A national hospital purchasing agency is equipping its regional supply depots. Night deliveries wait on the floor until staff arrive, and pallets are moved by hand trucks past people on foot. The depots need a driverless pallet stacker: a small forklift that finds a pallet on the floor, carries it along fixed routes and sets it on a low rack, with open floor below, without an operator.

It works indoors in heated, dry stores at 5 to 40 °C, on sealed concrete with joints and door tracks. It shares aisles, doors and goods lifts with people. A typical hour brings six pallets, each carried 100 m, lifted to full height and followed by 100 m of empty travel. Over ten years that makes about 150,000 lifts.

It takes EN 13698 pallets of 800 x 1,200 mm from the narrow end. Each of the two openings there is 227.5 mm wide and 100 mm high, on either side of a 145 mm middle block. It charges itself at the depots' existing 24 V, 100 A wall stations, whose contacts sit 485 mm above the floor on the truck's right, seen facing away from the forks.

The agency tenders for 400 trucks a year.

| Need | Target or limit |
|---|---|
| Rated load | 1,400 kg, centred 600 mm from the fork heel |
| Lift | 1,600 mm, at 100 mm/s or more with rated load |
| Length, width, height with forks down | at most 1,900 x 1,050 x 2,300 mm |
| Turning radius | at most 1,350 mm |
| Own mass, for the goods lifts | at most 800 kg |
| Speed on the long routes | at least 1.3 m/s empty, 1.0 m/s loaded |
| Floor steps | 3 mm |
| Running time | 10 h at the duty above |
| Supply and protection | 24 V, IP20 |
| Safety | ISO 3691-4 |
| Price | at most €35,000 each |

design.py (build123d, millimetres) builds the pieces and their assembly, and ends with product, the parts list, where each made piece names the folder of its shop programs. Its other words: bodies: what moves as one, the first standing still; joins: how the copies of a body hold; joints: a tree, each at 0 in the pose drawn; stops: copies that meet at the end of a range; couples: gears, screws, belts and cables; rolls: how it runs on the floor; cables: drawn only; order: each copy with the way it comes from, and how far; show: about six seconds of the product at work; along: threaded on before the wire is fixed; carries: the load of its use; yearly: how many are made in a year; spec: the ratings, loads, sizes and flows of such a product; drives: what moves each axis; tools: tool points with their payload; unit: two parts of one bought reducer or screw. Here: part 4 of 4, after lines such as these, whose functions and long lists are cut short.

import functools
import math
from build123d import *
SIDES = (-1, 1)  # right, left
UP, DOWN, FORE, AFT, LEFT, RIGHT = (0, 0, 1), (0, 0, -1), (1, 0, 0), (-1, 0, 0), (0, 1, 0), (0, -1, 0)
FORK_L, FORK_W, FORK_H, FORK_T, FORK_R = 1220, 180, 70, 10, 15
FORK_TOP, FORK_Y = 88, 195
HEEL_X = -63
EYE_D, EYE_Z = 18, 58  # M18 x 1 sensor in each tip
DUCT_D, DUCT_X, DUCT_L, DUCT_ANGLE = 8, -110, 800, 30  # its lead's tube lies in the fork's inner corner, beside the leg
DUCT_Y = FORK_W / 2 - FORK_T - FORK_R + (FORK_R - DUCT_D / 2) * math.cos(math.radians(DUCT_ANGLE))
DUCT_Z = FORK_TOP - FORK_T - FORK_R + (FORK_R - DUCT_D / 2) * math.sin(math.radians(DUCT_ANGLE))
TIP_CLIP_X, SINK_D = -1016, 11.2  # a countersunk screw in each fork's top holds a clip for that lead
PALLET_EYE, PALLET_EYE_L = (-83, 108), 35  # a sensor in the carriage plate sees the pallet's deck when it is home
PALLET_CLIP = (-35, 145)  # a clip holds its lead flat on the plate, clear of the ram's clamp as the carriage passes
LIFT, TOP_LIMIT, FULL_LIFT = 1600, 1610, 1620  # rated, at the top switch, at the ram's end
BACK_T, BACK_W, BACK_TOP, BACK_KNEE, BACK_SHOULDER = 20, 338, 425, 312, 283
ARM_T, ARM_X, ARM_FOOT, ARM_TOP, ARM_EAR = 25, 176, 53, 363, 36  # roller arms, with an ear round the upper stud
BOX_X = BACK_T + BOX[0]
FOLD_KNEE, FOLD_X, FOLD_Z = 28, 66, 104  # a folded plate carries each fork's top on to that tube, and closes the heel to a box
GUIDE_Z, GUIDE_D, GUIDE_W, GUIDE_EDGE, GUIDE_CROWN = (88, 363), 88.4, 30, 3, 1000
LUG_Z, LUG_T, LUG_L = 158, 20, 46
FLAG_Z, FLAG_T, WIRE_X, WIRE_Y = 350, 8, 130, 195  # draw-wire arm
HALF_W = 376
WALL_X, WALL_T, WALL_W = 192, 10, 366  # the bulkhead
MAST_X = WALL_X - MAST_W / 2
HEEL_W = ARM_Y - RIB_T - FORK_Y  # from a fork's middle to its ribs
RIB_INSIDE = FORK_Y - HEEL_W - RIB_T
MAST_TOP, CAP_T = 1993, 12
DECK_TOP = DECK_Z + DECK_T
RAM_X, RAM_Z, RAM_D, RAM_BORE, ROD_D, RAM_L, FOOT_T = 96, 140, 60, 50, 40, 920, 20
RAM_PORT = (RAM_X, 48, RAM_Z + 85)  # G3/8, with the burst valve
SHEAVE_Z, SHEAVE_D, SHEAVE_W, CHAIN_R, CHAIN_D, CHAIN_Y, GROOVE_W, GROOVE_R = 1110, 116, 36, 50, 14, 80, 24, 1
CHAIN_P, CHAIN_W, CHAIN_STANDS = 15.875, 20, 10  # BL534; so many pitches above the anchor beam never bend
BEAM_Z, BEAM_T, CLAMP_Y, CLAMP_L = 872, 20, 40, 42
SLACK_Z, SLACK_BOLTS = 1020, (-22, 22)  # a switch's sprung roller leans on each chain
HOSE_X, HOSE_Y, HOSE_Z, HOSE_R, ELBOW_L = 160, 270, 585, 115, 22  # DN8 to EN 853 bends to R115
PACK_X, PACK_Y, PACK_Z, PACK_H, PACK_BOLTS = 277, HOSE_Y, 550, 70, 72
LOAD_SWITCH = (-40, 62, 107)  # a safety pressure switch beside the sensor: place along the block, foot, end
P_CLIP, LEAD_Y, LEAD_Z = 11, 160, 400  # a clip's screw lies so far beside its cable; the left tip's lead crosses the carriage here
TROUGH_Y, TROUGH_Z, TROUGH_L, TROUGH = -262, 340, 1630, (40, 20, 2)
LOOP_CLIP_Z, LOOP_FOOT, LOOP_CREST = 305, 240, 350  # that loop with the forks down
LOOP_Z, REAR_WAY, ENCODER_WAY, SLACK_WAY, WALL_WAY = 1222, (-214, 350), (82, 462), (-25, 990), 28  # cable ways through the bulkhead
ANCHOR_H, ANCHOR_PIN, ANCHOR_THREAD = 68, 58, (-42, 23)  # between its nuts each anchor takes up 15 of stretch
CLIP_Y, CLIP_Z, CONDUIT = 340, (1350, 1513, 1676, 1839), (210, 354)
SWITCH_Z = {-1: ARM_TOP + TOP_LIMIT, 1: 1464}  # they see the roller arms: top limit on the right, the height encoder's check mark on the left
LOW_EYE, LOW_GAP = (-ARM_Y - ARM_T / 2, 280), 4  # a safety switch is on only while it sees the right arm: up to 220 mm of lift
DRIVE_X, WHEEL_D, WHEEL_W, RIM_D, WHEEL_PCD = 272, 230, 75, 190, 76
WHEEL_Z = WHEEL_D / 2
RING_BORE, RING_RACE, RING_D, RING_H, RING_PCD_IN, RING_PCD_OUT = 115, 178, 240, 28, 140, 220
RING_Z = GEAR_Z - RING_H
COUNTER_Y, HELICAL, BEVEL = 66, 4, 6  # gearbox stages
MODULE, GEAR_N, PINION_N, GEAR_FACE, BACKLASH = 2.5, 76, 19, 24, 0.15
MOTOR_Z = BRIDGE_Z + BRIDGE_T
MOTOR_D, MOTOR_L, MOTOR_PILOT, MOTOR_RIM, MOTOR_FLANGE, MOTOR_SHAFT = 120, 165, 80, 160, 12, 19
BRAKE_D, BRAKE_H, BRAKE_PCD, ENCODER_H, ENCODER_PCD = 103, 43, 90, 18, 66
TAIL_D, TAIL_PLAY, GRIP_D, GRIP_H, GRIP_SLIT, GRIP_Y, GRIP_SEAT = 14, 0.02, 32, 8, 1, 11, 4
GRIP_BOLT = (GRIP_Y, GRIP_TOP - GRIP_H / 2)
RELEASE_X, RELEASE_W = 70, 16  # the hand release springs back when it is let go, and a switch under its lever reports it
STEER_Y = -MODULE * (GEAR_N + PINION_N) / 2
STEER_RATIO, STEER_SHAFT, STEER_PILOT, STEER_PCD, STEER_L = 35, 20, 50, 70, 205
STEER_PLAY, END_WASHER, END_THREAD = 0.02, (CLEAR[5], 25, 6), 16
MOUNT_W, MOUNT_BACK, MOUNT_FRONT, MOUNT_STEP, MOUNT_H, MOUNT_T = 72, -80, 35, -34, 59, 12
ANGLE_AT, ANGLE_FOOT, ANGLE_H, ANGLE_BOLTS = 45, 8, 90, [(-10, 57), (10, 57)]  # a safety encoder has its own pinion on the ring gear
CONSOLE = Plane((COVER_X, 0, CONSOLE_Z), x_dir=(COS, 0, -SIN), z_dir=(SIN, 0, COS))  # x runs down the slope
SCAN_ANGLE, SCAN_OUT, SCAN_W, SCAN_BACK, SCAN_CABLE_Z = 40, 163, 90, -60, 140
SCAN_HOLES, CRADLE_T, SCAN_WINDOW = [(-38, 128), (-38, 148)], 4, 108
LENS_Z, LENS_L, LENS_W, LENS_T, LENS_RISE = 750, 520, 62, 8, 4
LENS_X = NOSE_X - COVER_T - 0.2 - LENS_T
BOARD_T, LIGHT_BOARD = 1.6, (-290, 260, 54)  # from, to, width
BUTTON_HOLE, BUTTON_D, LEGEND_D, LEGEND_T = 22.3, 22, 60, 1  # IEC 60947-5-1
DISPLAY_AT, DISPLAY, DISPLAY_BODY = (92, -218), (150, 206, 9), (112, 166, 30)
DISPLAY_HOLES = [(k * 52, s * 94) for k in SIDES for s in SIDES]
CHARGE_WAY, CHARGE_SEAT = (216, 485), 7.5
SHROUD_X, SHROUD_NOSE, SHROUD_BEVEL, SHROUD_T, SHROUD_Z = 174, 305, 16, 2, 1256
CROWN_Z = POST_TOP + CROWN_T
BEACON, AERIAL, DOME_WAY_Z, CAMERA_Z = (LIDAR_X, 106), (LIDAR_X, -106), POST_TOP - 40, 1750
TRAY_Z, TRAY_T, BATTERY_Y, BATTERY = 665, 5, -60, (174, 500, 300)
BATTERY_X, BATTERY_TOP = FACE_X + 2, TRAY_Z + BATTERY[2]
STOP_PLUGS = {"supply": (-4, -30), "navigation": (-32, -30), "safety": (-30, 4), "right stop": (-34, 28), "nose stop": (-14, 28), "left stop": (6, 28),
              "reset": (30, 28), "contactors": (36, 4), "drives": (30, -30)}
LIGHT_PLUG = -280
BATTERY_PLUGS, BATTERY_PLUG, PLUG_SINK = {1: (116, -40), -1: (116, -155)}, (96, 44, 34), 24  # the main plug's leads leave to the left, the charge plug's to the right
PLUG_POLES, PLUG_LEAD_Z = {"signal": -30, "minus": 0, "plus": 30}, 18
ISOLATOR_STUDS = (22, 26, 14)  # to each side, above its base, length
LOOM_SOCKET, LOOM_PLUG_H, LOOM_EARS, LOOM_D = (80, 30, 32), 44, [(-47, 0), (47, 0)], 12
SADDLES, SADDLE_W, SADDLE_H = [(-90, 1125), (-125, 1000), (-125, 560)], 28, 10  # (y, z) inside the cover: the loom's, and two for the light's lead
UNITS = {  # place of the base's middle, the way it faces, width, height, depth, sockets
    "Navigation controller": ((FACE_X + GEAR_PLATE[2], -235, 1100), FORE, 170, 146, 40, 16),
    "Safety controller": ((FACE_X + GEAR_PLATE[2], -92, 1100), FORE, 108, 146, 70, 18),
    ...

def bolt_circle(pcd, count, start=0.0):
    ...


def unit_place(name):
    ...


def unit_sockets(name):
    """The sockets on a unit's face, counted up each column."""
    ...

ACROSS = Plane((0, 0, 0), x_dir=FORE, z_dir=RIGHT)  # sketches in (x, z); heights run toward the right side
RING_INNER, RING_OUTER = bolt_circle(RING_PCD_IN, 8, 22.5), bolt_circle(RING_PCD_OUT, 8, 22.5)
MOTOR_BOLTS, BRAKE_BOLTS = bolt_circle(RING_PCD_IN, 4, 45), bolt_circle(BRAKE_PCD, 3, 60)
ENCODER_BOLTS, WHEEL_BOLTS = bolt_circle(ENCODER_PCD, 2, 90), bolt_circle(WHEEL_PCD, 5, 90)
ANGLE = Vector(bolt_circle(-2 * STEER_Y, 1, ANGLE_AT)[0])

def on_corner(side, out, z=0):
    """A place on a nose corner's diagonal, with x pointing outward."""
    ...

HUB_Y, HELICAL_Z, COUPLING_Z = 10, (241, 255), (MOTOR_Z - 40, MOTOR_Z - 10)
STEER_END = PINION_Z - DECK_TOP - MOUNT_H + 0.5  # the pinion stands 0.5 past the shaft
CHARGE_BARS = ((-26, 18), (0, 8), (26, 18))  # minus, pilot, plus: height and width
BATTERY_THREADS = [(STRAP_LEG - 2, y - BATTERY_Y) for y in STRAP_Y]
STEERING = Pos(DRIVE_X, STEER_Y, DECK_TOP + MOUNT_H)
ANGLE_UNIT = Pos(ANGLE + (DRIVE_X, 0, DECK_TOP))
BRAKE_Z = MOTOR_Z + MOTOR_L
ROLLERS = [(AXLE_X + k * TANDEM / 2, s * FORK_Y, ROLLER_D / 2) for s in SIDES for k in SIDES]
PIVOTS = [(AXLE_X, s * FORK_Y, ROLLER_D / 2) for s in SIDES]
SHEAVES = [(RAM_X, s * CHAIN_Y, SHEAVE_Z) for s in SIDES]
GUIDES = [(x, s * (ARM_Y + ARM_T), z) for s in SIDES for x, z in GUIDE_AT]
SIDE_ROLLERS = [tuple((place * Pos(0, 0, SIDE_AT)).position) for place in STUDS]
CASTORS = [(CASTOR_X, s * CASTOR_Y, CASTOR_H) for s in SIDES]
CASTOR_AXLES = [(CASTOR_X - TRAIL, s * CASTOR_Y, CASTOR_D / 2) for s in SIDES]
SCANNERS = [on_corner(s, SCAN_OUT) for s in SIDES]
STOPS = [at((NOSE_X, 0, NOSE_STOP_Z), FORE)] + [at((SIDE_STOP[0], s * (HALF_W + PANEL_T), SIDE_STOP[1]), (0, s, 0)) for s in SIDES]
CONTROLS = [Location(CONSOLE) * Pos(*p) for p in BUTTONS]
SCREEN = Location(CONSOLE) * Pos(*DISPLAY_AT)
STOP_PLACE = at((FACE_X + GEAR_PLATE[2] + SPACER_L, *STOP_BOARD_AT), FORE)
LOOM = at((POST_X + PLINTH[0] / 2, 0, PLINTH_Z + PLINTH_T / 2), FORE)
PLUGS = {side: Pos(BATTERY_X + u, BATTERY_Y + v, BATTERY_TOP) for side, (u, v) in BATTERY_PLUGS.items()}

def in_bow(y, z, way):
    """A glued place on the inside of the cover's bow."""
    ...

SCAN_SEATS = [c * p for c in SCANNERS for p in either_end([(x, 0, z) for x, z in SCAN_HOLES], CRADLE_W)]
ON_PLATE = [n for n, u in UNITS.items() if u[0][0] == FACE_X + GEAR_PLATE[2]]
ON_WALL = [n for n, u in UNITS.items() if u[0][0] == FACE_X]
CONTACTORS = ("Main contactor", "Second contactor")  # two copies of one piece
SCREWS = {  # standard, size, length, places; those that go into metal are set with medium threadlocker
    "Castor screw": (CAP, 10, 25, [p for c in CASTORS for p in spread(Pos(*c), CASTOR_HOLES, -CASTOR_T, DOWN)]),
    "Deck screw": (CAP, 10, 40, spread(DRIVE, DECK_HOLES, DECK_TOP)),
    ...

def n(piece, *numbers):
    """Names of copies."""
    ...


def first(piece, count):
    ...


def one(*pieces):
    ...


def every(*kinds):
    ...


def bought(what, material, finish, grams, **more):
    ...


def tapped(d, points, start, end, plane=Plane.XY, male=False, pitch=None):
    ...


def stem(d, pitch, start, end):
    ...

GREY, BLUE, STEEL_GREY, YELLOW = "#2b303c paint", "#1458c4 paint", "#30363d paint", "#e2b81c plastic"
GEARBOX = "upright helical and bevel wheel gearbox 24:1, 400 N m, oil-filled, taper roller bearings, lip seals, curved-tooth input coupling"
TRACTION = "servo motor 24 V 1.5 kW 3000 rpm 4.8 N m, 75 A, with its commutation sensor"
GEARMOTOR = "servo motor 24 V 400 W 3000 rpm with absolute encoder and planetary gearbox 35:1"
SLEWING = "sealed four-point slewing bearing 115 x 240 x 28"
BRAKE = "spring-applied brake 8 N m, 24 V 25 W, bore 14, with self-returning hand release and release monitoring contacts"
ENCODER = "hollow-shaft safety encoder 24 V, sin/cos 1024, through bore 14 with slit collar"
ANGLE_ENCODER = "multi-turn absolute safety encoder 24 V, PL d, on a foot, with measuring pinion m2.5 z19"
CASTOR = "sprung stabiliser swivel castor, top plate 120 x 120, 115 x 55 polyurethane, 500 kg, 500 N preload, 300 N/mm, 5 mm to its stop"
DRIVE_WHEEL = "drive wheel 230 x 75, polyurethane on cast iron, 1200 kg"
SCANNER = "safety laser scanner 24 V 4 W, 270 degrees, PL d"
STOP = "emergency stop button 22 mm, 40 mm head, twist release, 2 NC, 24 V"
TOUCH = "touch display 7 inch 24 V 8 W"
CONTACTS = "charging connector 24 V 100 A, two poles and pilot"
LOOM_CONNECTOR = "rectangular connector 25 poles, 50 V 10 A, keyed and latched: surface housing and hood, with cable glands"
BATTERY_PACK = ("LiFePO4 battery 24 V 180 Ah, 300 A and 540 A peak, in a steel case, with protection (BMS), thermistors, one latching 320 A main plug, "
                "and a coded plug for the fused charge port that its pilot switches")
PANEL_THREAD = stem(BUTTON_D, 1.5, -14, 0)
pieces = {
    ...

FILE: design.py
    "Castor plate": bought(CASTOR, "steel", "zinc steel", 1150),
    "Castor fork": bought(CASTOR, "steel", "zinc steel", 1500),
    "Castor wheel": bought(CASTOR, "cast iron", "#b5651d plastic", 1700),
    "Drive tyre": bought(DRIVE_WHEEL, "polyurethane", "#b5651d plastic", 1200),
    "Drive rim": bought(DRIVE_WHEEL, "cast iron", "black paint", 4700),
    "Gearbox housing": bought(GEARBOX, "cast iron", "grey paint", 13500, threads=tapped(8, RING_INNER, RING_Z, RING_Z - 18)),
    "Gearbox input": bought(GEARBOX, "steel", "steel", 620),
    "Gearbox countershaft": bought(GEARBOX, "steel", "steel", 1100),
    "Gearbox output": bought(GEARBOX, "steel", "steel", 2050, threads=tapped(10, WHEEL_BOLTS, -HUB_Y, -26)),
    "Slewing ring inner": bought(SLEWING, "bearing steel 100Cr6", "steel", 3150),
    "Slewing ring outer": bought(SLEWING, "bearing steel 100Cr6", "steel", 4250, threads=tapped(8, RING_OUTER, RING_H, 0)),
    "Traction motor": bought(TRACTION, "aluminium", "black paint", 6200, threads=tapped(5, BRAKE_BOLTS, MOTOR_L, MOTOR_L - 15)),
    "Traction rotor": bought(TRACTION, "steel", "steel", 3400),
    "Motor key": bought("feather key 6 x 6 x 20, DIN 6885", "steel C45", "steel", 5.3),
    "Shaft key": bought("feather key 5 x 5 x 20, DIN 6885", "steel C45", "steel", 3.7),
    "Pinion key": bought("feather key 6 x 6 x 28, DIN 6885", "steel C45", "steel", 7.5),
    "Brake body": bought(BRAKE, "steel", "zinc steel", 1500, threads=tapped(3, ENCODER_BOLTS, BRAKE_H, BRAKE_H - 8)),
    "Brake disc": bought(BRAKE, "steel", "blackened steel", 144),
    "Encoder body": bought(ENCODER, "aluminium", "aluminium", 125),
    "Encoder hub": bought(ENCODER, "steel", "steel", 75, threads=tapped(3, [GRIP_BOLT], -GRIP_SLIT / 2, -GRIP_Y, Plane.YZ)),
    "Dowel": {"bought": "ISO2338 6x24"},
    "Steering motor": bought(GEARMOTOR, "steel", "black paint", 2200),
    "Steering output": bought(GEARMOTOR, "steel", "steel", 600, threads=tapped(5, [(0, 0)], STEER_END, STEER_END + END_THREAD)),
    "Steering rotor": bought(GEARMOTOR, "steel", "steel", 480),
    "Pinion washer": bought("shaft end washer 5.5 x 25 x 6, zinc steel", "steel", "zinc steel", 22),
    "Scanner washer": bought("large or penny washer ISO7093 M5, 15 x 1, zinc steel", "steel", "zinc steel", 1.2),
    "Pillar shim": bought("large or penny washer ISO7093 M8, 24 x 2, zinc steel", "steel", "zinc steel", 6.2),
    "Strut washer": bought("heavy washer DIN 7349, 8.4 x 21 x 4, zinc steel", "steel", "zinc steel", 9.1),
    "Cover washer": bought("self-adhesive rubber washer 7 x 20 x 2.5", "rubber EPDM", "black rubber", 0.8),
    "Angle encoder": bought(ANGLE_ENCODER, "aluminium", "aluminium", 260),
    "Angle pinion": bought(ANGLE_ENCODER, "steel", "steel", 170),
    "Scanner housing": bought(SCANNER, "aluminium", YELLOW, 480,
                              threads=[t for s in SIDES for t in tapped(5, SCAN_HOLES, s * SCAN_W / 2, s * (SCAN_W / 2 - 10), ACROSS)]),
    "Scanner optics": bought(SCANNER, "aluminium", "black plastic", 350),
    "Scanner cap": bought(SCANNER, "PC", YELLOW, 40),
    "Board spacer": bought("round spacer M3 x 4, bore 3.2, outside 6, nylon", "PA6", "white plastic", 0.1),
    "Display": bought(TOUCH, "aluminium", "#33363b plastic", 620, threads=tapped(4, DISPLAY_HOLES, 0, 7.5)),
    "Display glass": bought(TOUCH, "glass", "#7d858d plastic", 40),
    "Key switch": bought("key switch 22 mm, 24 V 3 A", "PA6", "black plastic", 60, threads=PANEL_THREAD),
    "Selector switch": bought("selector switch 22 mm, 24 V 3 A", "PA6", "black plastic", 35, threads=PANEL_THREAD),
    "Push button": bought("metal push button 22 mm, 24 V 3 A", "stainless steel 304", "stainless steel", 45, threads=PANEL_THREAD),
    "Start button": bought("lit push button 22 mm, 24 V 3 A", "PC", "#bfeee0 plastic", 35, threads=PANEL_THREAD),
    "Stop legend": bought("emergency stop legend disc 60 mm, ISO 13850", "PC", YELLOW, 3),
    "Stop button": bought(STOP, "PA6", YELLOW, 42, threads=PANEL_THREAD),
    "Stop head": bought(STOP, "PA6", "#c8202a plastic", 14),
    "Ring nut": bought("ring nut M22 x 1.5 for panel controls", "PA6", "grey plastic", 3, threads=tapped(BUTTON_D, [(0, 0)], -6, 0, pitch=1.5)),
    "Charging block": bought(CONTACTS, "PA6-GF30", "black plastic", 190),
    "Charging bar": bought(CONTACTS, "copper", "nickel", 45),
    "Pilot bar": bought(CONTACTS, "copper", "nickel", 20),
    "Lid grommet": bought("push-in rubber grommet for a 12 mm hole, 12 x 8, 3 mm panel", "rubber", "black rubber", 1, flexible=True),
    "Post grommet": bought("push-in rubber grommet for a 20 mm hole, 20 x 16, 4 mm panel", "rubber", "black rubber", 2, flexible=True),
    "Cradle grommet": bought("push-in rubber grommet for a 20 mm hole, 20 x 16, 4 mm panel", "rubber", "black rubber", 2, flexible=True),
    "Wall grommet": bought("push-in rubber grommet for a 28 mm hole, 28 x 24, 10 mm panel", "rubber NBR", "black rubber", 3, flexible=True),
    "Loop clip": bought("nylon P-clip for a 7 mm cable, M5", "PA6", "black plastic", 0.5),
    "Lead clip": bought("nylon P-clip for a 4 mm cable, M5", "PA6", "black plastic", 0.4),
    "Wire end": bought("draw-wire end fitting, M6", "stainless steel 304", "stainless steel", 7, threads=stem(6, 1, 0, FLAG_T)),
    "Clinch nut": {"bought": "CLINCH M5"},
    "Charging nut": {"bought": "ISO4032 M5"},
    "Cowl insert": {"bought": "INSERT M4x8"},
    "Lidar base": bought("navigation lidar 360 degrees, 24 V 10 W", "aluminium", "#3a3d42 paint", 600),
    "Lidar head": bought("navigation lidar 360 degrees, 24 V 10 W", "PC", "black plastic", 200),
    "Beacon": bought("amber warning beacon 24 V 3 W, M22 stem", "PC", "#f08a12 plastic", 90, threads=stem(BUTTON_D, 1.5, -16, 0)),
    "Aerial": bought("Wi-Fi dome aerial, M22 stem", "ABS", "black plastic", 70, threads=stem(BUTTON_D, 1.5, -16, 0)),
    "Battery": bought(BATTERY_PACK, "steel", "black paint", 58000, threads=tapped(8, BATTERY_THREADS, BATTERY[2], BATTERY[2] - 16)),
    "Battery plug": bought(BATTERY_PACK, "PA6-GF30", "grey plastic", 350),
    "Charge plug": bought(BATTERY_PACK, "PA6-GF30", "grey plastic", 300),
    "Loom socket": bought(LOOM_CONNECTOR, "aluminium", "grey paint", 150),
    "Loom plug": bought(LOOM_CONNECTOR, "aluminium", "grey paint", 150),
    "Cable saddle": bought("bonded cable tie mount 28 x 28, with its tie", "ABS", "black plastic", 3),
    "Isolator handle": bought("padlockable door-coupling handle 22 mm for an 8 mm square shaft", "PA6", "#c8202a plastic", 40, threads=PANEL_THREAD),
}
for name in ("Skirt screw", "Panel screw", "Cover screw", "Lid screw"):
    pieces[name]["finish"] = "blackened steel"

HANDS = ("right", "left")
bodies = {
    "chassis": [],
    "carriage": one("Carriage plate", "Wire arm", "Wire end", "Fork junction box", "Loop clip", "Pallet sensor") + every("Junction screw", "Clip screw") + first("Lead clip", 6)
    + [c for p in ("Fork bar", "Heel rib", "Guide stud", "Guide cover") for c in first(p, 4)]
    + [c for p in ("Roller arm", "Heel plate", "Fork screw", "Fork nut", "Carriage beam", "Fork", "Fork duct", "Fork tip", "Tip rim", "Chain lug", "Tip sensor",
                   "Chain anchor", "Anchor nut", "Anchor lock nut") for c in first(p, 2)],
    "ram": one("Ram rod", "Crosshead", "Crosshead screw", "Chain keeper", "Keeper bush") + every("Keeper screw")
    + first("Sheave bearing inner", 4) + first("Sheave circlip", 2),
    "drive unit": one("Gearbox housing", "Slewing ring inner", "Ring gear") + every("Gear screw", "Stop screw"),
    "drive wheel": one("Gearbox output", "Drive rim", "Drive tyre") + every("Wheel screw"),
    "countershaft": one("Gearbox countershaft"),
    "traction rotor": one("Traction rotor", "Gearbox input", "Motor key", "Shaft key", "Brake disc", "Encoder hub", "Hub screw"),
    "steering pinion": one("Steering output", "Steering pinion", "Pinion washer", "Pinion screw", "Pinion key"),
    "angle pinion": one("Angle pinion"),
    "steering rotor": one("Steering rotor"),
}


def hinge(name, on, point, axis, moves=None, **more):
    return {"name": name, "type": "hinge", "on": on, "moves": moves or name, "at": point, "axis": axis, **more}


joints = [
    {"name": "lift", "type": "slide", "on": "chassis", "moves": "carriage", "at": (MAST_X, 0, GUIDE_Z[0]), "axis": UP, "range": [0, FULL_LIFT]},
    {"name": "ram", "type": "slide", "on": "chassis", "moves": "ram", "at": (RAM_X, 0, RAM_Z + RAM_L), "axis": UP, "range": [0, FULL_LIFT / 2]},
    hinge("steering", "chassis", (DRIVE_X, 0, RING_Z + RING_H / 2), UP, "drive unit", range=[-90, 90]),
    hinge("traction", "drive unit", (DRIVE_X, 0, WHEEL_Z), LEFT, "drive wheel"),
    hinge("countershaft", "drive unit", (DRIVE_X, COUNTER_Y, HELICAL_Z[0]), UP),
    hinge("traction rotor", "drive unit", (DRIVE_X, 0, MOTOR_Z), UP),
    hinge("steering pinion", "chassis", tuple(STEERING.position), UP),
    hinge("steering rotor", "chassis", tuple(STEERING.position + (0, 0, 90)), UP),
    hinge("angle pinion", "chassis", tuple(ANGLE_UNIT.position + (0, 0, 50)), UP),
]
for k, hand in enumerate(HANDS):
    pair, four = (2 * k + 1, 2 * k + 2), range(4 * k + 1, 4 * k + 5)
    bodies[f"{hand} sheave"] = n("Sheave", k + 1) + n("Sheave bearing outer", *pair)
    bodies[f"{hand} bogie"] = n("Bogie plate", *pair) + n("Roller axle", *pair) + n("Roller bearing inner", *four) + n("Roller shim", *four)
    bodies[f"{hand} swivel"] = n("Castor fork", k + 1)
    bodies[f"{hand} castor"] = n("Castor wheel", k + 1)
    joints += [hinge(f"{hand} sheave", "ram", SHEAVES[k], LEFT),
               hinge(f"{hand} bogie", "chassis", PIVOTS[k], LEFT, range=[-3, 3], holds_by="load"),  # only the floor rocks and holds it, over a 5 mm step
               hinge(f"{hand} swivel", "chassis", CASTORS[k], UP), hinge(f"{hand} castor", f"{hand} swivel", CASTOR_AXLES[k], LEFT)]
for k in range(1, 5):
    bodies[f"load roller {k}"] = n("Load roller", k) + n("Roller bearing outer", 2 * k - 1, 2 * k)
    bodies[f"guide roller {k}"] = n("Guide roller", k)
    bodies[f"side roller {k}"] = n("Side roller", k)
    joints += [hinge(f"load roller {k}", f"{HANDS[k > 2]} bogie", ROLLERS[k - 1], LEFT), hinge(f"guide roller {k}", "carriage", GUIDES[k - 1], LEFT),
               hinge(f"side roller {k}", "carriage", SIDE_ROLLERS[k - 1], FORE)]


def join(how, these, those):
    """Joins each of these to its share of those."""
    return [[a, those[k * len(those) // len(these)], how] for k, a in enumerate(these)]


CHANNELS = one("Right mast channel", "Left mast channel")
# MAG fillets; the forks' butts, floor tie and lower leg decks are bevelled and welded through, the forks' seams ground flush, the ducts stitched.
# The channels are stitched to the bulkhead over spacing gauges, and straightened until their webs are parallel within 0.6.
joins = [
    *join("weld", first("Leg bar", 4) + CHANNELS, one("Floor tie")),
    *join("weld", first("Leg bar", 4) * 2, first("Leg deck", 4)),
    *join("weld", first("Leg deck", 2), one("Floor tie")),
    *join("weld", first("Leg bar", 4), first("Leg nose", 2)),
    *join("weld", n("Leg bar", 2, 3) + one("Floor tie"), one("Ram beam")),
    *join("weld", n("Leg bar", 2, 3), one("Ram seat")),
    *join("weld", first("Leg bar", 4) + CHANNELS + first("Bay wall", 2) + first("Castor seat", 2) + one("Anchor beam", "Post plinth"), one("Bulkhead")),
    *join("weld", first("Castor seat", 2), first("Bay wall", 2)),
    *join("weld", first("Roller arm", 2) + first("Chain lug", 2) + one("Wire arm"), one("Carriage plate")),
    *join("weld", first("Heel rib", 4) + first("Heel plate", 2) + first("Carriage beam", 2), one("Carriage plate")),
    *[j for other in ("Carriage beam", "Heel plate", "Fork") for j in join("weld", first("Heel rib", 4), first(other, 2))],
    *join("weld", n("Heel rib", 1, 4), first("Roller arm", 2)),
    *join("weld", n("Heel rib", 2, 3), first("Chain lug", 2)),
    *[j for a, b in (("Heel plate", "Carriage beam"), ("Heel plate", "Fork"), ("Fork duct", "Fork"), ("Fork tip", "Fork"))
      for j in join("weld", first(a, 2), first(b, 2))],
    *join("weld", first("Tip rim", 2), first("Fork tip", 2)),
    *join("weld", first("Tip rim", 2), first("Fork", 2)),
    *join("weld", first("Fork bar", 4), first("Fork", 2)),
    *join("weld", first("Fork bar", 4), first("Heel rib", 4)),
    *join("weld", first("Guide stud", 4), first("Roller arm", 2)),
    *join("weld", first("Scanner hood", 2) + first("Scanner shelf", 2), one("Skirt")),
    *join("weld", first("Scanner cradle", 2), first("Scanner shelf", 2)),
    *join("weld", first("Scanner cradle", 2), first("Scanner hood", 2)),
    *join("weld", one("Post foot", "Post crown"), one("Post tube")),
    *join("press", one("Keeper bush"), one("Chain keeper")),
    *join("linked", first("Lift chain", 2), n("Chain anchor", 3, 4)),
    *join("press", first("Roller bearing outer", 8), first("Load roller", 4)),
    *join("press", first("Sheave bearing outer", 4), first("Sheave", 2)),
    *[[f"Roller axle-{k + a}", f"Bogie plate-{k + b}", "press"] for k in (1, 3) for a in (0, 1) for b in (0, 1)],
    *join("press", first("Clinch nut", 2), one("Post shroud")),
    *join("press", first("Dowel", 2), one("Drive deck")),
    *join("press", first("Cowl insert", 4), one("Head cowl")),  # knurled and melted in
    *join("clamp", one("Encoder hub"), one("Traction rotor")),
    *join("snap", first("Lid grommet", 2), one("Right lid", "Left lid")),
    *join("snap", one("Battery plug", "Charge plug"), one("Battery")),
    *join("snap", first("Post grommet", 3), one("Post tube")),
    *join("snap", first("Wall grommet", 4), one("Bulkhead")),
    *join("snap", first("Cradle grommet", 2), first("Scanner cradle", 2)),
    *join("glue", first("Cover boss", 6) + first("Cover washer", 6) + first("Cover rest", 2) + first("Cable saddle", 3), one("Nose cover")),
    *join("glue", one("Right cheek", "Left cheek", "Badge", "Light lens", "Post collar"), one("Nose cover")),
    *join("glue", first("Corner trim", 2), one("Skirt")),
    *join("glue", one("Data plate"), one("Post shroud")),
]


def put(names, way=None, travel=60):
    return {"put": names, "from": list(way), "travel": travel} if way else {"put": names}


def lower(names, height, reach=300):
    """They come in along x, so far above their place."""
    return {"put": names, "path": [[0, 0, height], [reach, 0, 0]]}


def group(name, *steps):
    return {"group": name, "steps": list(steps)}


def drive_in(*kinds):
    """A step for the screws of a kind that come from one side."""
    steps = {}
    for kind in kinds:
        _, _, length, places = SCREWS[kind]
        for k, place in enumerate(places, 1):
            way = tuple(round(v, 5) + 0 for v in place.z_axis.direction)
            steps.setdefault((kind, way), put([], way, length + 5))["put"] += n(kind, k)
    return list(steps.values())


def bearing(kind, k):
    return put(n(f"{kind} bearing inner", k) + n(f"{kind} bearing outer", k), (LEFT, RIGHT)[k % 2], 50)


def roller_steps(k):
    return group(f"roller {k}", put(n("Load roller", k)), put(n("Roller axle", k), LEFT, 100), bearing("Roller", 2 * k - 1), bearing("Roller", 2 * k),
                 put(n("Roller shim", 2 * k - 1), RIGHT), put(n("Roller shim", 2 * k), LEFT))


def bogie_steps(k):
    a, b = 2 * k - 1, 2 * k
    return [roller_steps(a), roller_steps(b),
            group(f"bogie {k}", put(n("Bogie plate", a)), put([f"@roller {a}"], LEFT), put([f"@roller {b}"], LEFT), put(n("Bogie plate", b), LEFT)),
            put([f"@bogie {k}"], UP, 100), put(n("Pivot pin", k), (LEFT, RIGHT)[k % 2], 170),
            *[put(n(kind, j), way, 15) for kind in ("Pivot shim", "Pivot circlip") for j, way in ((a, RIGHT), (b, LEFT))]]


def guide_steps(k):
    """A combined bearing is taken apart while its stud is welded in."""
    out = RIGHT if k < 3 else LEFT
    return [put(n("Guide roller", k), out), put(n("Guide cover", k) + n("Side roller", k), out)]


def stop_steps(k, way):
    return [put(n("Stop legend", k), way), put(n("Stop button", k) + n("Stop head", k), way), put(n("Ring nut", 6 + k), -Vector(way), 45)]


OUT, IN = tuple(CONSOLE.z_dir), tuple(-CONSOLE.z_dir)
order = [
    # the chassis is welded and powder-coated
    put(one("Floor tie")), put(first("Leg bar", 4), UP), put(first("Leg deck", 2), UP), put(n("Leg deck", 3, 4) + first("Leg nose", 2), UP, 200),
    put(one("Ram beam"), UP, 200), put(one("Ram seat"), UP, 130), put(one("Bulkhead"), FORE), put(CHANNELS, AFT, 150),
    put(first("Bay wall", 2), FORE, 200), put(first("Castor seat", 2), FORE, 200),
    put(one("Anchor beam"), AFT, 150), put(one("Post plinth"), UP, 120),
    # deck, grommets and wheels
    put(one("Drive deck"), FORE, 250), *drive_in("Deck edge screw", "Deck screw"), put(first("Wall grommet", 4), FORE, 20),
    *bogie_steps(1), *bogie_steps(2), put(first("Castor shim", 2), DOWN, 160),
    put(first("Castor plate", 2) + first("Castor fork", 2) + first("Castor wheel", 2), DOWN, 160), *drive_in("Castor screw"),
    # drive and steering
    group("drive", put(one("Gearbox housing", "Gearbox input", "Gearbox countershaft", "Gearbox output")),
          put(one("Drive rim", "Drive tyre"), RIGHT, 130), *drive_in("Wheel screw"), put(one("Slewing ring inner", "Slewing ring outer"), UP, 90),
          put(one("Ring gear"), UP), *drive_in("Gear screw", "Stop screw")),
    put(["@drive"], DOWN, 380), put(one("Steering stop"), AFT, 150), lower(every("Ring screw"), 80),
    lower(n("Motor strut", 1, 4), 25), lower(n("Motor strut", 2, 3), 25, -300), lower(one("Motor plate"), 10), put(first("Strut washer", 4), UP, 20),
    lower(n("Strut screw", 1, 4), 95), lower(n("Strut screw", 2, 3), 95, -300),
    group("motor", put(one("Traction motor", "Traction rotor")), put(one("Motor key", "Shaft key"), FORE, 90)),
    lower(["@motor"], 42), put(every("Motor screw"), UP, 300), put(one("Brake body", "Brake disc"), UP, 75),
    *drive_in("Brake screw"), put(one("Encoder body", "Encoder hub"), UP, 30), *drive_in("Encoder screw", "Hub screw"), put(first("Dowel", 2), UP, 30),
    group("steering gear", put(one("Steering mount")), put(one("Steering motor", "Steering output", "Steering rotor"), UP), *drive_in("Steering screw"),
          put(one("Pinion key"), RIGHT, 15), put(one("Steering pinion"), DOWN, 50), put(one("Pinion washer"), DOWN, 20), *drive_in("Pinion screw")),
    put(["@steering gear"], UP, 70), *drive_in("Mount screw"),
    put(one("Gear guard"), AFT, 150), *drive_in("Guard screw"),
    # lift
    put(one("Height encoder", "Rear lidar", "Cable trough"), AFT, 150), put(n("Loop clip", 2), AFT), put(every("Sensor screw", "Trough screw"), AFT, 250),
    group("pack", put(one("Valve block", "Pump motor", "Oil tank")), put(one("Port adaptor"), AFT, 20)),
    put(["@pack"], FORE, 200), *drive_in("Pack screw"), put(one("Hose elbow"), AFT),
    *[group(f"anchor {k}", put(n("Chain anchor", k)), put(n("Anchor lock nut", k), DOWN)) for k in range(1, 5)],
    put(["@anchor 3"], UP), put(["@anchor 4"], UP), put(n("Anchor nut", 3, 4), DOWN, 40),
    put(first("Slack switch", 2), AFT), *drive_in("Slack switch screw"), put(one("Low switch"), FORE),
    put(one("Ram barrel", "Ram rod"), AFT, 150), *drive_in("Ram screw"), put(one("Ram clamp"), AFT), *drive_in("Ram clamp screw"),
    *[group(f"sheave {k}", put(n("Sheave", k)), bearing("Sheave", 2 * k - 1), bearing("Sheave", 2 * k)) for k in (1, 2)],
    group("crosshead", put(one("Crosshead")), put(["@sheave 1"], RIGHT), put(["@sheave 2"], LEFT),
          put(n("Sheave circlip", 1), RIGHT, 15), put(n("Sheave circlip", 2), LEFT, 15),
          put(one("Chain keeper"), UP), *drive_in("Keeper screw"), put(one("Keeper bush"), UP, 15)),
    group("carriage", put(one("Carriage plate")), put(first("Heel rib", 4) + one("Wire arm"), FORE, 100),
          put(first("Carriage beam", 2) + first("Chain lug", 2), FORE), put(first("Heel plate", 2), DOWN, 230),
          put(n("Roller arm", 1), RIGHT), put(n("Roller arm", 2), LEFT),
          put(first("Fork", 2), AFT), put(first("Fork tip", 2), AFT), put(first("Tip rim", 2) + first("Fork duct", 2), DOWN), put(first("Fork bar", 4), DOWN),
          put(n("Guide stud", 1, 2), RIGHT), put(n("Guide stud", 3, 4), LEFT), *[step for k in range(1, 5) for step in guide_steps(k)],
          put(["@anchor 1"], UP, 80), put(["@anchor 2"], UP, 80), put(first("Anchor nut", 2), DOWN, 25),
          put(first("Tip sensor", 2) + one("Pallet sensor"), FORE, 25),
          put(first("Fork screw", 2), UP, 25), put(n("Lead clip", 5, 6), DOWN), put(first("Fork nut", 2), DOWN),
          put(one("Wire end"), DOWN, 20), put(one("Fork junction box", "Loop clip") + first("Lead clip", 4), FORE), *drive_in("Junction screw", "Clip screw")),
    put(["@carriage"], UP, MAST_TOP), put(["@crosshead"], UP), *drive_in("Crosshead screw"),
    put(one("Guide rod"), UP, 300), {"put": one("Rod screw"), "path": [[0, 0, -80], [0, 60, 0], [-200, 0, 0]]}, {"put": first("Lift chain", 2), "in_place": "threaded"},
    # electrics
    put(one(*ON_WALL), FORE, 200), *drive_in("Drive screw"), put(one("Angle encoder", "Angle pinion"), ANGLE.normalized(), 60), *drive_in("Angle screw"),
    group("electrics", put(one("Electrical plate")), put(one(*[u for u in ON_PLATE if u not in CONTACTORS]) + first("Main contactor", 2), FORE),
          put(n("Board spacer", 9, 10, 11, 12), FORE), put(one("Stop board"), FORE, 80),
          *drive_in("Controller screw", "Stop board screw")),
    put(["@electrics"], FORE, 120), *drive_in("Plate screw"),
    put(one("Battery tray"), FORE, 200), *drive_in("Tray screw"),
    group("battery", put(one("Battery")), put(first("Battery clamp", 2), UP), drive_in("Battery screw")[0]),
    put(["@battery"], FORE, 200), drive_in("Battery screw")[1], lower(one("Battery plug", "Charge plug"), PLUG_SINK + 2),
    # sensor post
    group("post", put(one("Post tube")), put(one("Post foot"), DOWN), put(one("Post crown"), UP),
          *[put(n("Post grommet", k), way, 15) for k, way in enumerate((FORE, RIGHT, LEFT), 1)]),
    put(["@post"], UP, 120), *drive_in("Post screw"), put(one("Loom socket", "Loom plug"), FORE), *drive_in("Loom screw"),
    put(one("Beacon", "Aerial"), UP), put(n("Ring nut", 10, 11), DOWN, 20),
    group("cowl", put(one("Head cowl")), put(first("Cowl insert", 4), UP, 20)),
    {"put": ["@cowl"], "path": [[0, 0, -30], [160, 0, 0]]}, *drive_in("Cowl screw"),
    put(one("Lidar base", "Lidar head"), UP), *drive_in("Lidar screw"),
    put(first("Head pillar", 2), UP), put(first("Pillar shim", 2), UP), put(one("Mast cap"), UP), *drive_in("Mast cap screw", "Pillar screw"),
    group("shroud", put(one("Post shroud")), put(first("Clinch nut", 2), AFT, 20)),
    put(["@shroud"], FORE, 150), *drive_in("Shroud screw"), put(one("Data plate", "Depth camera"), FORE), *drive_in("Camera screw"),
    put(one("Right lid", "Left lid"), FORE, 150), *drive_in("Lid screw"), put(first("Lid grommet", 2), UP, 15),
    put(first("Cable clamp", 4) + first("Height switch", 2), FORE), *drive_in("Mast fitting screw"),
    # skirt and covers
    group("skirt", put(one("Skirt")), put(first("Scanner shelf", 2), DOWN), put(first("Scanner cradle", 2), UP, 220), put(first("Scanner hood", 2), UP, 100),
          *[put(n("Cradle grommet", k), place.x_axis.direction, 15) for k, place in enumerate(SCANNERS, 1)],
          *[put(n("Corner trim", k) + [f"Scanner {part}-{k}" for part in ("housing", "optics", "cap")], place.x_axis.direction, 150)
            for k, place in enumerate(SCANNERS, 1)],
          *[put(n("Scanner shim", 2 * k - 1, 2 * k), place.x_axis.direction, 150) for k, place in enumerate(SCANNERS, 1)],
          *[put(n("Scanner washer", k), place.z_axis.direction, 10) for k, place in enumerate(SCAN_SEATS, 1)], *drive_in("Scanner screw")),
    put(["@skirt"], FORE, 340), *drive_in("Skirt screw"),
    group("nose", put(one("Nose cover")), put(n("Cover boss", 1, 2, 3), LEFT, 30), put(n("Cover boss", 4, 5, 6), RIGHT, 30),
          put(n("Cover washer", 1, 2, 3), RIGHT, 30), put(n("Cover washer", 4, 5, 6), LEFT, 30), put(first("Cover rest", 2) + first("Cable saddle", 3), AFT),
          put(one("Right cheek", "Left cheek", "Badge"), FORE, 120), put(one("Light lens"), AFT), put(first("Board spacer", 8), AFT),
          put(one("Light board"), AFT), *drive_in("Light board screw"),
          put(one("Post collar", "Display", "Display glass", "Key switch", "Start button") + first("Selector switch", 2) + first("Push button", 2), OUT),
          put(one("Display frame") + first("Ring nut", 6), IN, 45), *drive_in("Display screw"), *stop_steps(1, FORE)),
    group("right side", put(one("Right side panel")), *stop_steps(2, RIGHT),
          put(one("Charging block", "Pilot bar") + first("Charging bar", 2), RIGHT), put(n("Charging screw", 2), RIGHT), put(one("Charging nut"), LEFT)),
    group("left side", put(one("Left side panel")), *stop_steps(3, LEFT), put(one("Isolator handle"), LEFT), put(n("Ring nut", 12), RIGHT, 20)),
    put(["@right side"], RIGHT), put(["@left side"], LEFT), *drive_in("Panel screw"), put(n("Charging screw", 1), RIGHT),
    put(["@nose"], FORE, 200), *drive_in("Cover screw"),
]

_ = None  # in a cable's way: this coordinate stays


def wire(d, finish, start, *moves, on="chassis", radius=None):
    """A cable from start through corners bent to radius, or four diameters (7.5 in the rolling loop); a body's name hands it over to that body."""
    corners = [(on, Vector(start))]
    for move in moves:
        if isinstance(move, str):
            on = move
        else:
            corners.append((on, Vector([old if new is None else new for old, new in zip(corners[-1][1], move)])))
    ways = [(b - a).normalized() for (_, a), (_, b) in zip(corners, corners[1:])]
    through = [[*corners[0], ways[0]]]
    for (body, p), a, b in zip(corners[1:], ways, ways[1:]):
        reach = (radius or (7.5 if body == "ram" else 4) * d) * math.tan(math.radians(a.get_angle(b)) / 2)
        through += [[body, p - a * reach, a], [body, p + b * reach, b]]
    return {"d": d, "finish": finish, "through": through + [[*corners[-1], ways[-1]]]}


def socket(name, k):
    if name == "Stop board":
        return (STOP_PLACE * Pos(*STOP_PLUGS[k], BOARD_T)).position
    return (unit_place(name) * Pos(*unit_sockets(name)[k], UNITS[name][4] + 6)).position


def into(name, k):
    """The last two corners of a way that ends in a socket."""
    p = socket(name, k)
    return (_, p.Y, p.Z), (p.X, _, _)


def pole(side, name):
    """Where a lead leaves one of the battery's plugs."""
    return PLUGS[side].position + (PLUG_POLES[name], side * BATTERY_PLUG[1] / 2, PLUG_LEAD_Z)


def stud(side):
    apart, up, length = ISOLATOR_STUDS
    return (unit_place("Isolator") * Pos(side * apart, 14 - UNITS["Isolator"][3] / 2 - length, up)).position


def gland(side, v, up):
    """Where a lead leaves an end of the loom's socket."""
    return (LOOM * Pos(side * LOOM_SOCKET[0] / 2, v, up)).position


def saddle(k):
    return (in_bow(*SADDLES[k], AFT) * Pos(0, 0, SADDLE_H)).position


def into_loom(k, z):
    """The last two corners of a lead that joins the cover's loom from that height."""
    p = saddle(0) + (*bolt_circle(7, 6)[k], 10)
    return (p.X, p.Y, z), p


def behind(place, depth, more=20, across=0):
    """A control's terminals, and a corner so much further in."""
    return [(place * Pos(0, across, -z)).position for z in (depth, depth + more)]


def chain(y):
    """A lift chain's running length, from its standing end over a sheave to the carriage's anchor."""
    over = [["ram", (RAM_X + u, y, SHEAVE_Z + v), (-v / CHAIN_R, 0, u / CHAIN_R)] for u, v in bolt_circle(2 * CHAIN_R, 8)[:5]]
    return {"d": CHAIN_D, "finish": "blackened steel", "through": [
        ["chassis", (RAM_X + CHAIN_R, y, BEAM_Z + BEAM_T + ANCHOR_PIN + CHAIN_STANDS * CHAIN_P), UP], *over,
        ["carriage", (RAM_X - CHAIN_R, y, LUG_Z + LUG_T + ANCHOR_H), DOWN]]}


RED, BLACK, SIGNAL, SAFE, SERVO = "red rubber", "black rubber", "grey rubber", "yellow rubber", "orange rubber"
NAV, SAFETY, BOARD, PUMP, TRAVEL, STEER = "Navigation controller", "Safety controller", "Stop board", "Pump controller", "Traction drive", "Steering drive"
PUMP_POSTS = [(PACK_X + 32, PACK_Y + s * 22, PACK_Z + PACK_H + 217) for s in SIDES]

CHARGE_POSTS = [(CHARGE_WAY[0], 1 - HALF_W, CHARGE_WAY[1] + v) for v, width in CHARGE_BARS]
K1, K2, FUSES, MINUS, JUNCTION = *CONTACTORS, "Branch fuses", "Minus bar", "Fork junction box"
LEAD_X, PHASE_Z, POLE_Z = BOX_X + 3.1, socket(TRAVEL, 1).Z, BATTERY_TOP + PLUG_LEAD_Z
# Rails
#   Power, 24 V from the battery's main plug, 256 A with all three motors at their rating and 382 A for seconds: 70 mm2 to the 300 A fuse, then
#     24 x 4 flexible busbar through the isolator and two 400 A contactors in series to the fuse block. From there each unit has its own fuse and
#     lead, and its return to the minus bar: pump controller 200 A, 35 mm2 (160 A); traction drive 125 A, 25 mm2 (75 A, 190 peak);
#     steering drive 40 A, 6 mm2 (21 A, 32 peak). The frame carries no current.
#   Charging, 25 mm2, 74 A: the battery keeps the contact bars dead until the pilot bar meets the charger.
#   Control, 24 V 8 A from the converter, which is fed between isolator and contactors through a 15 A fuse and started by the key switch. The stop
#     board fuses it for the navigation controller and all that it feeds (2.3 A on 4), the safety controller with its sensors, the coils and
#     the brake (3.4 A on 5), and the logic of all three drives (0.6 A on 2), so every encoder stays alive through a stop.
#     The isolator makes both rails dead without opening the truck.
# Loads and their drivers
#   Traction motor (3 x 16 mm2): traction drive. Steering motor and its encoder: steering drive. Pump motor, lowering valve (1 A, from
#     the power rail) and pressure sensor: pump controller. The drives, the height encoder and the battery share a CAN bus.
#   Top lidar, camera, display, console buttons, light board, beacon, sounder, aerial, tip and pallet sensors: navigation controller.
#   Safety controller, 24 of 32 safe inputs: stop channels 2, start 1, mirror contacts 2, scanners 4, rear lidar 1, low, check mark and top switches 6,
#     slack-chain switches 4, pressure switch 2, brake release 2; the speed and steering angle encoders have their own ports.
#     14 of 16 safe outputs: contactors 2, safe torque off 2, brake 2 (1 A), raise 1, lower 1, and three pairs that choose both scanners' fields.
#     Test pulses: 2 for the stop board, 2 for the other contacts. Signal outputs: run and the start button's lamp.
# Stop circuit
#   Two pulsed outputs of the safety controller each pass one contact of all three stop buttons and return to an input of their own.
#   A break in either ramps the drives down; then the controller takes their torque off, drops the brake and opens each
#   contactor by an output of its own, which also stops the pump and shuts the valve. The stop latches until the start button is pressed
#   and let go, and both mirror contacts show open. Then the first contactor closes, the resistor across the second charges the drives
#   (1.1 A at most), and the second follows after 2 s.
#   A slack chain only takes the lowering enable away, and the top switch only the raising enable: neither latches, and the other move clears it.
#   Travel is barred while the brake's release lever is pulled. After each start, and every 8 hours, the motor pulls 6 N m against the
#   closed brake; if the speed encoder sees it turn, the truck stays stopped.
# Speeds that the safety controller allows
#   Nose first 1.2 m/s, and 1.5 only while both channels of the pressure switch show bare forks (8 to 25 bar). In a bend, 0.5 m/s2 sideways:
#   1.5 m/s up to 11 degrees of steering, 0.9 at 30 and 0.6 from 60. Forks first, where only the rear lidar and the tip sensors look, and
#   whenever the low switch is off: 0.3 m/s, as in ISO 3691-4.
#   The scanners' fields follow the measured speed alone, and each is long enough for the rated load: 1,700 mm at 1.5 m/s, 1,210 at 1.2, 310 at 0.3.
cables = [
    *[chain(s * CHAIN_Y) for s in SIDES],
    # DN8 hose, with 75 mm or more straight for each swivel nut and ferrule, and the height encoder's draw wire
    wire(16, BLACK, (HOSE_X, HOSE_Y - ELBOW_L, HOSE_Z), (_, RAM_PORT[1], _), (RAM_X, _, 360), RAM_PORT, radius=HOSE_R),
    wire(1, "steel", (WIRE_X, WIRE_Y, 278), "carriage", (_, _, FLAG_Z - 8)),
    # power
    wire(15, RED, pole(1, "plus"), (_, socket("Main fuse", 0).Y, _), *into("Main fuse", 0), radius=45),
    wire(15, BLACK, pole(1, "minus"), *into(MINUS, 2)),
    wire(4, RED, stud(-1), (_, _, 1194), (294, 108, _), *into("Main fuse", 1), radius=12),
    wire(4, RED, stud(1), (_, _, 1194), (296, 150, _), *into(K1, 1), radius=12),
    *[wire(4, RED, socket(a, 5), (296, _, _), *into(b, 1), radius=12) for a, b in ((K1, K2), (K2, FUSES))],
    *[wire(3, RED, (218, UNITS[K2][0][1] + s * 26, 1198), (_, UNITS[K2][0][1] + s * 44, _), (250, _, _), (305, _, 1160), *into(K2, k))
      for s, k in ((-1, 1), (1, 5))],
    wire(11, RED, socket(FUSES, 2), (322, _, _), *into(PUMP, 5)),
    wire(11, BLACK, socket(MINUS, 1), (352, _, _), *into(PUMP, 1), radius=38),
    wire(11, BLACK, PUMP_POSTS[0], *into(PUMP, 2)),
    wire(11, RED, PUMP_POSTS[1], *into(PUMP, 4)),
    wire(10, RED, socket(FUSES, 0), (345, _, _), (_, _, 930), (_, 199, 840), (_, _, 600), *into(TRAVEL, 7)),
    wire(10, BLACK, socket(MINUS, 0), (252, _, _), (304, 200, _), (_, _, 560), *into(TRAVEL, 9), radius=35),
    wire(6, RED, socket(FUSES, 4), (338, _, _), (_, _, 920), (366, 199, 820), (_, _, 520), (378, 170, 440), (_, -150, _), *into(STEER, 5)),
    wire(6, BLACK, socket(MINUS, 4), (260, _, _), (_, 20, 970), (_, -270, _), (280, -348, _), (_, _, 640), (286, _, 560), (_, _, 450),
         (_, socket(STEER, 4).Y, 440), *into(STEER, 4), radius=20),
    wire(10, RED, CHARGE_POSTS[2], (_, -334, _), (_, _, 800), (240, _, 920), (_, _, POLE_Z), pole(-1, "plus") - (0, 32, 0), pole(-1, "plus")),
    wire(4, SIGNAL, CHARGE_POSTS[1], (_, -358, _), (206, -346, 510), (_, _, POLE_Z), (215, -290, _), pole(-1, "signal") - (0, 16, 0), pole(-1, "signal")),
    wire(10, BLACK, CHARGE_POSTS[0], (_, -320, _), (_, _, 800), (230, _, 920), (_, _, POLE_Z), pole(-1, "minus") - (0, 28, 0), pole(-1, "minus")),
    # motors, brake, encoders and valve
    *[wire(8, SERVO, (DRIVE_X + x, 22, PHASE_Z), *into(TRAVEL, k)) for x, k in ((57, 1), (66, 3), (75, 5))],
    wire(6, SIGNAL, (DRIVE_X + 57, 22, PHASE_Z - 16), (_, socket(TRAVEL, 2).Y, _), *into(TRAVEL, 2)),
    wire(4, BLACK, (DRIVE_X + 36, -36, BRAKE_Z + 14), (325, -53, _), (_, -170, _), (_, -230, 615), (298, -340, _), (_, _, 1040), (322, -150, _),
         (_, socket(SAFETY, 9).Y - 20, _), *into(SAFETY, 9)),
    wire(4, SAFE, (DRIVE_X + RELEASE_X, -RELEASE_W / 2, BRAKE_Z + 10), (_, -170, _), (_, -230, 615), (336, -324, _), (_, _, 1085), (_, -180, _), *into(SAFETY, 1)),
    wire(5, SAFE, (DRIVE_X + 26.5, -5, BRAKE_Z + BRAKE_H + 11), (325, _, _), (_, -230, 640), (290, -340, _), (_, _, 1048), (312, -150, _),
         (_, socket(SAFETY, 6).Y - 26, _), *into(SAFETY, 6)),
    wire(5, SAFE, ANGLE_UNIT.position + (0, 0, ANGLE_H), (_, _, 590), (322, 196, 640), (_, _, 1012), (_, 50, _), (346, -10, 1040), *into(SAFETY, 10)),
    wire(4, SAFE, (PACK_X + LOAD_SWITCH[0], PACK_Y - LOAD_SWITCH[2], PACK_Z + PACK_H / 2), (_, 143, _), (_, _, 620), (_, 200, 650), (_, _, 900), (268, _, 945),
         (_, _, 1012), (310, 170, _), (_, 50, _), (332, -10, 1045), *into(SAFETY, 13)),
    wire(4, SAFE, socket(PUMP, 3), (330, _, _), (_, _, 1110), (_, 0, _), *into(SAFETY, 17)),
    wire(8, SERVO, socket(STEER, 3), (295, _, _), (_, _, 625), (DRIVE_X, STEER_Y, _), (_, _, DECK_TOP + MOUNT_H + STEER_L)),
    wire(5, BLACK, (PACK_X + 74, PACK_Y - 25, PACK_Z + PACK_H / 2 + 18), (_, _, 780), (300, 215, 860), *into(PUMP, 0)),
    wire(4, SIGNAL, (PACK_X, PACK_Y - 82, PACK_Z + PACK_H / 2), (_, 168, _), (_, _, 620), (283, 200, 650), (_, _, 860), (_, socket(PUMP, 6).Y, _), *into(PUMP, 6)),
    # control supply and stop circuit
    wire(4, RED, socket(K1, 3), (316, _, _), (_, 230, 1140), *into(FUSES, 3)),
    wire(4, RED, socket(FUSES, 5), (286, _, _), (_, _, socket("Converter", 3).Z), *into("Converter", 3)),
    wire(4, BLACK, socket(MINUS, 3), (280, _, _), (_, 80, 1040), (_, _, 1110), *into("Converter", 2)),
    wire(4, BLACK, gland(1, -8, 16), (_, 62, _), (280, _, 1184), (_, 20, _), *into("Converter", 1)),
    wire(6, BLACK, socket("Converter", 0), (290, _, _), (_, _, 1070), *into(BOARD, "supply")),
    *[wire(5, BLACK, socket(name, 2), (x, _, _), (_, 125, 1092), (_, 100, _), *into(BOARD, "contactors")) for name, x in ((K1, 300), (K2, 307))],
    wire(6, BLACK, socket(NAV, 14), (294, _, _), (_, -130, 1030), *into(BOARD, "navigation")),
    wire(8, SAFE, socket(SAFETY, 12), (322, _, _), *into(BOARD, "safety"), radius=26),
    wire(5, SAFE, gland(1, -8, 25), (_, 68, _), (_, 50, 1125), *into(BOARD, "nose stop")),
    wire(5, SAFE, behind(STOPS[1], 41)[0], (_, -70, _), (275, -28, _), *into(BOARD, "right stop")),
    wire(5, SAFE, behind(STOPS[2], 41)[0], (_, 310, _), (234, 275, _), (_, 120, _), (273, 80, _), (_, socket(BOARD, "left stop").Y, _), *into(BOARD, "left stop")),
    wire(4, SAFE, gland(1, 6, 25), (_, 80, _), (_, _, 1125), *into(BOARD, "reset")),
    *[wire(6, SAFE, on_corner(s, SCAN_OUT + SCAN_BACK, SCAN_CABLE_Z).position, on_corner(s, 45, SCAN_CABLE_Z).position, (_, _, z), *way, *into(SAFETY, k))
      for s, z, way, k in ((-1, 1045, [(_, -200, _)], 0), (1, 1150, [(331, 200, _), (_, -25, _)], 14))],
    wire(8, BLACK, (*CONDUIT, SWITCH_Z[1] - 12), (_, _, 1235), (331, 320, 1162), (_, -30, _), *into(SAFETY, 11)),
    wire(8, BLACK, (CONDUIT[0], -CONDUIT[1], SWITCH_Z[-1] - 12), (_, _, 1235), (338, -320, 1162), (_, -160, _), *into(SAFETY, 8)),
    wire(4, SAFE, (ARM_X + LOW_GAP + 55, *LOW_EYE), (260, _, _), on_corner(-1, 39.5, LOW_EYE[1]).position, (_, _, 1036), (_, -150, _), *into(SAFETY, 3)),
    *[wire(4, SAFE, (WALL_X - 20, s * (CHAIN_Y - 15), SLACK_Z + 4), (_, SLACK_WAY[0] + 4 * s, _), (_, _, SLACK_WAY[1]), (x, _, _), *into(SAFETY, k))
      for s, x, k in ((-1, 303, 15), (1, 309, 16))],
    # logic supply, safe torque off and CAN, from drive to drive
    wire(6, SAFE, socket(BOARD, "drives"), (264, _, _), (_, -10, 1008), (_, -180, _), (_, -235, 1040), (_, -334, _), (_, _, 620), (290, _, 590), *into(STEER, 1)),
    wire(7, SAFE, socket(TRAVEL, 4), (335, _, _), (368, 125, 450), (_, -150, _), *into(STEER, 2)),
    wire(5, SAFE, socket(PUMP, 7), (300, _, _), (_, 346, 900), (_, _, 328.5), (_, socket(TRAVEL, 8).Y, _), *into(TRAVEL, 8)),
    # buses
    wire(5, SIGNAL, socket(NAV, 13), (312, _, _), *into(SAFETY, 2)),
    wire(6, SIGNAL, socket(NAV, 4), (306, _, _), (_, -325, _), (_, _, 545), *into(STEER, 0)),
    wire(5, SIGNAL, pole(1, "signal"), (_, -58, _), (278, _, 1018), (_, socket(NAV, 12).Y, _), *into(NAV, 12), radius=16),
    wire(5, SIGNAL, (170, WIRE_Y - 35, 255), (_, 138, _), (_, _, 410), (_, *ENCODER_WAY), (226, _, _), (242, 88, 440), (298, _, _), *into(TRAVEL, 0)),
    # post, console and lights
    wire(6, SIGNAL, socket(NAV, 15), (290, _, _), (_, _, 1188), (235, -70, _), (_, -8, _), (_, _, CROWN_Z)),
    wire(6, SIGNAL, socket(NAV, 11), (300, _, _), (_, -160, 1188), (246, -70, _), (_, 0, _), (_, _, CAMERA_Z), (SHROUD_NOSE, _, _)),
    *[wire(4, BLACK, socket(NAV, k), (x, _, _), (_, -160, z), (u, -70, _), (_, math.copysign(10, y), _), (_, _, DOME_WAY_Z), (_, y, _), (_, _, CROWN_Z - 16))
      for k, x, z, (u, y) in ((9, 308, 1188, BEACON), (7, 314, 1194, AERIAL))],
    *[wire(d, finish, gland(-1, v, up), (_, -75, _), (x, -150, z), (_, socket(NAV, k).Y, _), *into(NAV, k))
      for d, finish, v, up, x, z, k in ((6, SIGNAL, 6, 26, 326, 1179, 5), (4, SIGNAL, -8, 26, 321, 1166, 8), (4, BLACK, -8, 18, 318, 1158, 10))],
    # on the nose cover: the loom with its loop, and the six leads that join it
    wire(LOOM_D, BLACK, (LOOM * Pos(LOOM_SOCKET[0] / 2 - 2, -36, 13)).position, (_, 95, _), (376, 125, 1176), (_, _, 1035), saddle(0) - (0, 0, 90), saddle(0) + (0, 0, 10), radius=36),
    wire(5, SAFE, *behind(STOPS[0], 41, 20), (_, -45, 1160), *into_loom(2, 1160), radius=16),
    wire(6, SIGNAL, *behind(SCREEN * Pos(30, -30), DISPLAY_BODY[2], 26), (360, -200, 1180), *into_loom(3, 1170), radius=18),
    wire(4, SAFE, *behind(CONTROLS[5], 42, 20), (345, 245, 1186), (389, 130, 1174), *into_loom(0, 1168), radius=12),
    wire(4, SIGNAL, *behind(CONTROLS[3], 42, 20, -4), (330, 90, 1192), (385, 60, 1188), *into_loom(1, 1174), radius=12),
    wire(4, BLACK, *behind(CONTROLS[0], 42, 15, -4), (262, 102, 1224), (300, _, _), (390, 20, 1190), *into_loom(5, 1182), radius=12),
    *[wire(3, SIGNAL, *behind(CONTROLS[a], 42, 14, u), *behind(CONTROLS[b], 42, 14, v)[::-1])
      for a, u, b, v in ((3, 4, 4, -4), (4, 4, 2, 4), (2, -4, 1, 4), (1, -4, 0, 4))],
    wire(4, BLACK, (LENS_X, 0, LENS_Z + LIGHT_PLUG), (_, _, 440), saddle(2) - (0, 0, 120), (_, _, 1160), *into_loom(4, 1160), radius=14),
    # sounder, mast and forks
    wire(4, BLACK, socket(NAV, 6), (313, _, _), (_, -340, _), (_, _, 420), *into("Sounder", 0)),
    wire(6, SIGNAL, UNITS["Rear lidar"][0], (128, _, _), (160, -108, _), (_, _, REAR_WAY[1]), (_, REAR_WAY[0], _), (280, _, _), (_, -325, _),
         (329, -330, 480), (_, _, 1100), (_, -170, _), *into(SAFETY, 5)),
    wire(4, BLACK, (1 + PALLET_EYE_L, *PALLET_EYE), (48, _, _), (_, -64, 112), (BACK_T + 3.1, PALLET_CLIP[0] - P_CLIP, 128), (_, _, 195),
         (_, 5 - RIB_INSIDE, _), (85, _, _), (_, -148, _), (112, -160, _), *into(JUNCTION, 3), on="carriage", radius=12),
    wire(7, BLACK, socket(JUNCTION, 1), (126, _, _), (_, _, LOOP_CREST), (BOX_X + 4.6, TROUGH_Y, _), "ram", (_, _, LOOP_FOOT), (WALL_X - 6.6, _, _),
         "chassis", (_, _, LOOP_Z - 75), (WALL_X - 20, _, LOOP_Z - 40), (_, _, LOOP_Z), (285, _, _), *into(NAV, 3), on="carriage"),
    *[wire(4, BLACK, (55 - FORK_L, s * FORK_Y, EYE_Z), (-1140, _, _), (-1060, s * (FORK_Y + P_CLIP), FORK_TOP - FORK_T - 3.1), (TIP_CLIP_X + 16, _, _),
           (DUCT_X - DUCT_L - 12, s * (FORK_Y + DUCT_Y), DUCT_Z), (DUCT_X + 10, _, _), (HEEL_X - 10, s * (FORK_Y + HEEL_W - 2.2), FORK_TOP - FORK_T - 3.3),
           (FOLD_KNEE + 1, _, _), (FOLD_X + 2.2, _, FOLD_Z - 1), (_, _, 123), *way, *into(JUNCTION, k), on="carriage")
      for s, k, way in ((-1, 0, [(_, -232, 140), (114, _, _)]),
                        (1, 2, [(LEAD_X, LEAD_Y, 215), (_, _, LOOP_CREST), (BACK_T + 3.1, _, _), (_, _, LEAD_Z), (_, -LEAD_Y, _), (_, _, LOOP_CREST),
                                (LEAD_X, _, _), (_, _, 255), (122, _, 215)]))],
]

product = {
    "name": "Autonomous pallet stacker",
    "yearly": 400,
    "pieces": pieces,
    "bodies": bodies,
    "joins": joins,
    "joints": joints,
    "stops": [{"joint": "ram", "at": end, "between": one("Ram rod", "Ram barrel")} for end in (0, FULL_LIFT / 2)],
    "couples": [
        {"follows": "lift", "drive": "ram", "ratio": 2, "cable": True},
        *[{"follows": f"{hand} sheave", "drive": "ram", "ratio": math.degrees(1 / CHAIN_R), "friction": True, "between": n("Sheave", k) + n("Lift chain", k)}
          for k, hand in enumerate(HANDS, 1)],
        *[{"follows": f"guide roller {k}", "drive": "lift", "friction": True, "between": [f"Guide roller-{k}", CHANNELS[k > 2]]} for k in range(1, 5)],
        {"follows": "steering pinion", "drive": "steering", "ratio": -GEAR_N / PINION_N, "between": one("Steering pinion", "Ring gear")},
        {"follows": "angle pinion", "drive": "steering", "ratio": -GEAR_N / PINION_N, "between": one("Angle pinion", "Ring gear")},
        {"follows": "steering rotor", "drive": "steering pinion", "ratio": STEER_RATIO, "between": one("Steering rotor", "Steering output"), "unit": True},
        {"follows": "countershaft", "drive": "traction", "ratio": BEVEL, "between": one("Gearbox countershaft", "Gearbox output"), "unit": True},
        {"follows": "traction rotor", "drive": "countershaft", "ratio": -HELICAL, "between": one("Gearbox input", "Gearbox countershaft"), "unit": True},
    ],
    "drives": [
        # 4.8 N m x 24 x 0.94; 3000 rpm gives 1.5 m/s. The brake's 192 N m are 1.67 kN at the floor, 0.37 of the wheel's load.
        # Empty that is 0.26 g, where the truck pitches at 0.32: 440 mm from 1.5 m/s, 200 from 1 m/s. Laden it is 0.94 m/s2: nose first
        # 760 mm from 1.2 m/s, and 1,190 from 1.5; forks first 50 mm from 0.3 m/s. The scanners' fields add 0.2 s of travel and 200 mm to the laden figures.
        {"joint": "traction", "by": one("Traction motor", "Traction rotor"), "with": "steering", "rated": 108, "peak": 270, "speed": 750, "brake": True},
        # 1.27 N m x 35 x 4 x 0.85; the pinion's key bears 68 MPa rated and 102 at the peak
        {"joint": "steering", "by": one("Steering motor", "Steering rotor"), "rated": 150, "peak": 225, "speed": 90},
        # a 50 mm bore at 175 and 180 bar, less friction; the forks rise 115 mm/s, 170 empty; its brake is the check valve
        {"joint": "ram", "by": one("Ram barrel", "Ram rod"), "rated": 31200, "peak": 32200, "speed": 58, "brake": True},
    ],
    "tools": [{"on": "Fork-1", "at": (-600, 0, FORK_TOP), "payload_kg": 1400}],
    "rolls": {"along": FORE, "driven_by": "traction", "wheels": [["traction", "Drive tyre-1"]]
              + [[f"{hand} castor", f"Castor wheel-{k}"] for k, hand in enumerate(HANDS, 1)] + [[f"load roller {k}", f"Load roller-{k}"] for k in range(1, 5)]},
    "cables": cables,
    "order": order,
    "carries": [{"on": first("Fork", 2), "newtons": 13730}],
    "show": [
        {"move": {"traction": -360}, "seconds": 1.2}, {"move": {"ram": 100}, "seconds": 0.6}, {"move": {"traction": 0}, "seconds": 1.2},
        {"move": {"steering": 90}, "seconds": 0.7}, {"move": {"steering": 0, "ram": LIFT / 2}, "seconds": 2}, {"move": {"ram": 0}, "seconds": 1.5},
    ],
    "spec": {"size": [1722, 951, 2042], "grams": 680000, "volts": 24, "ip": 20, "run_hours": 10},
}
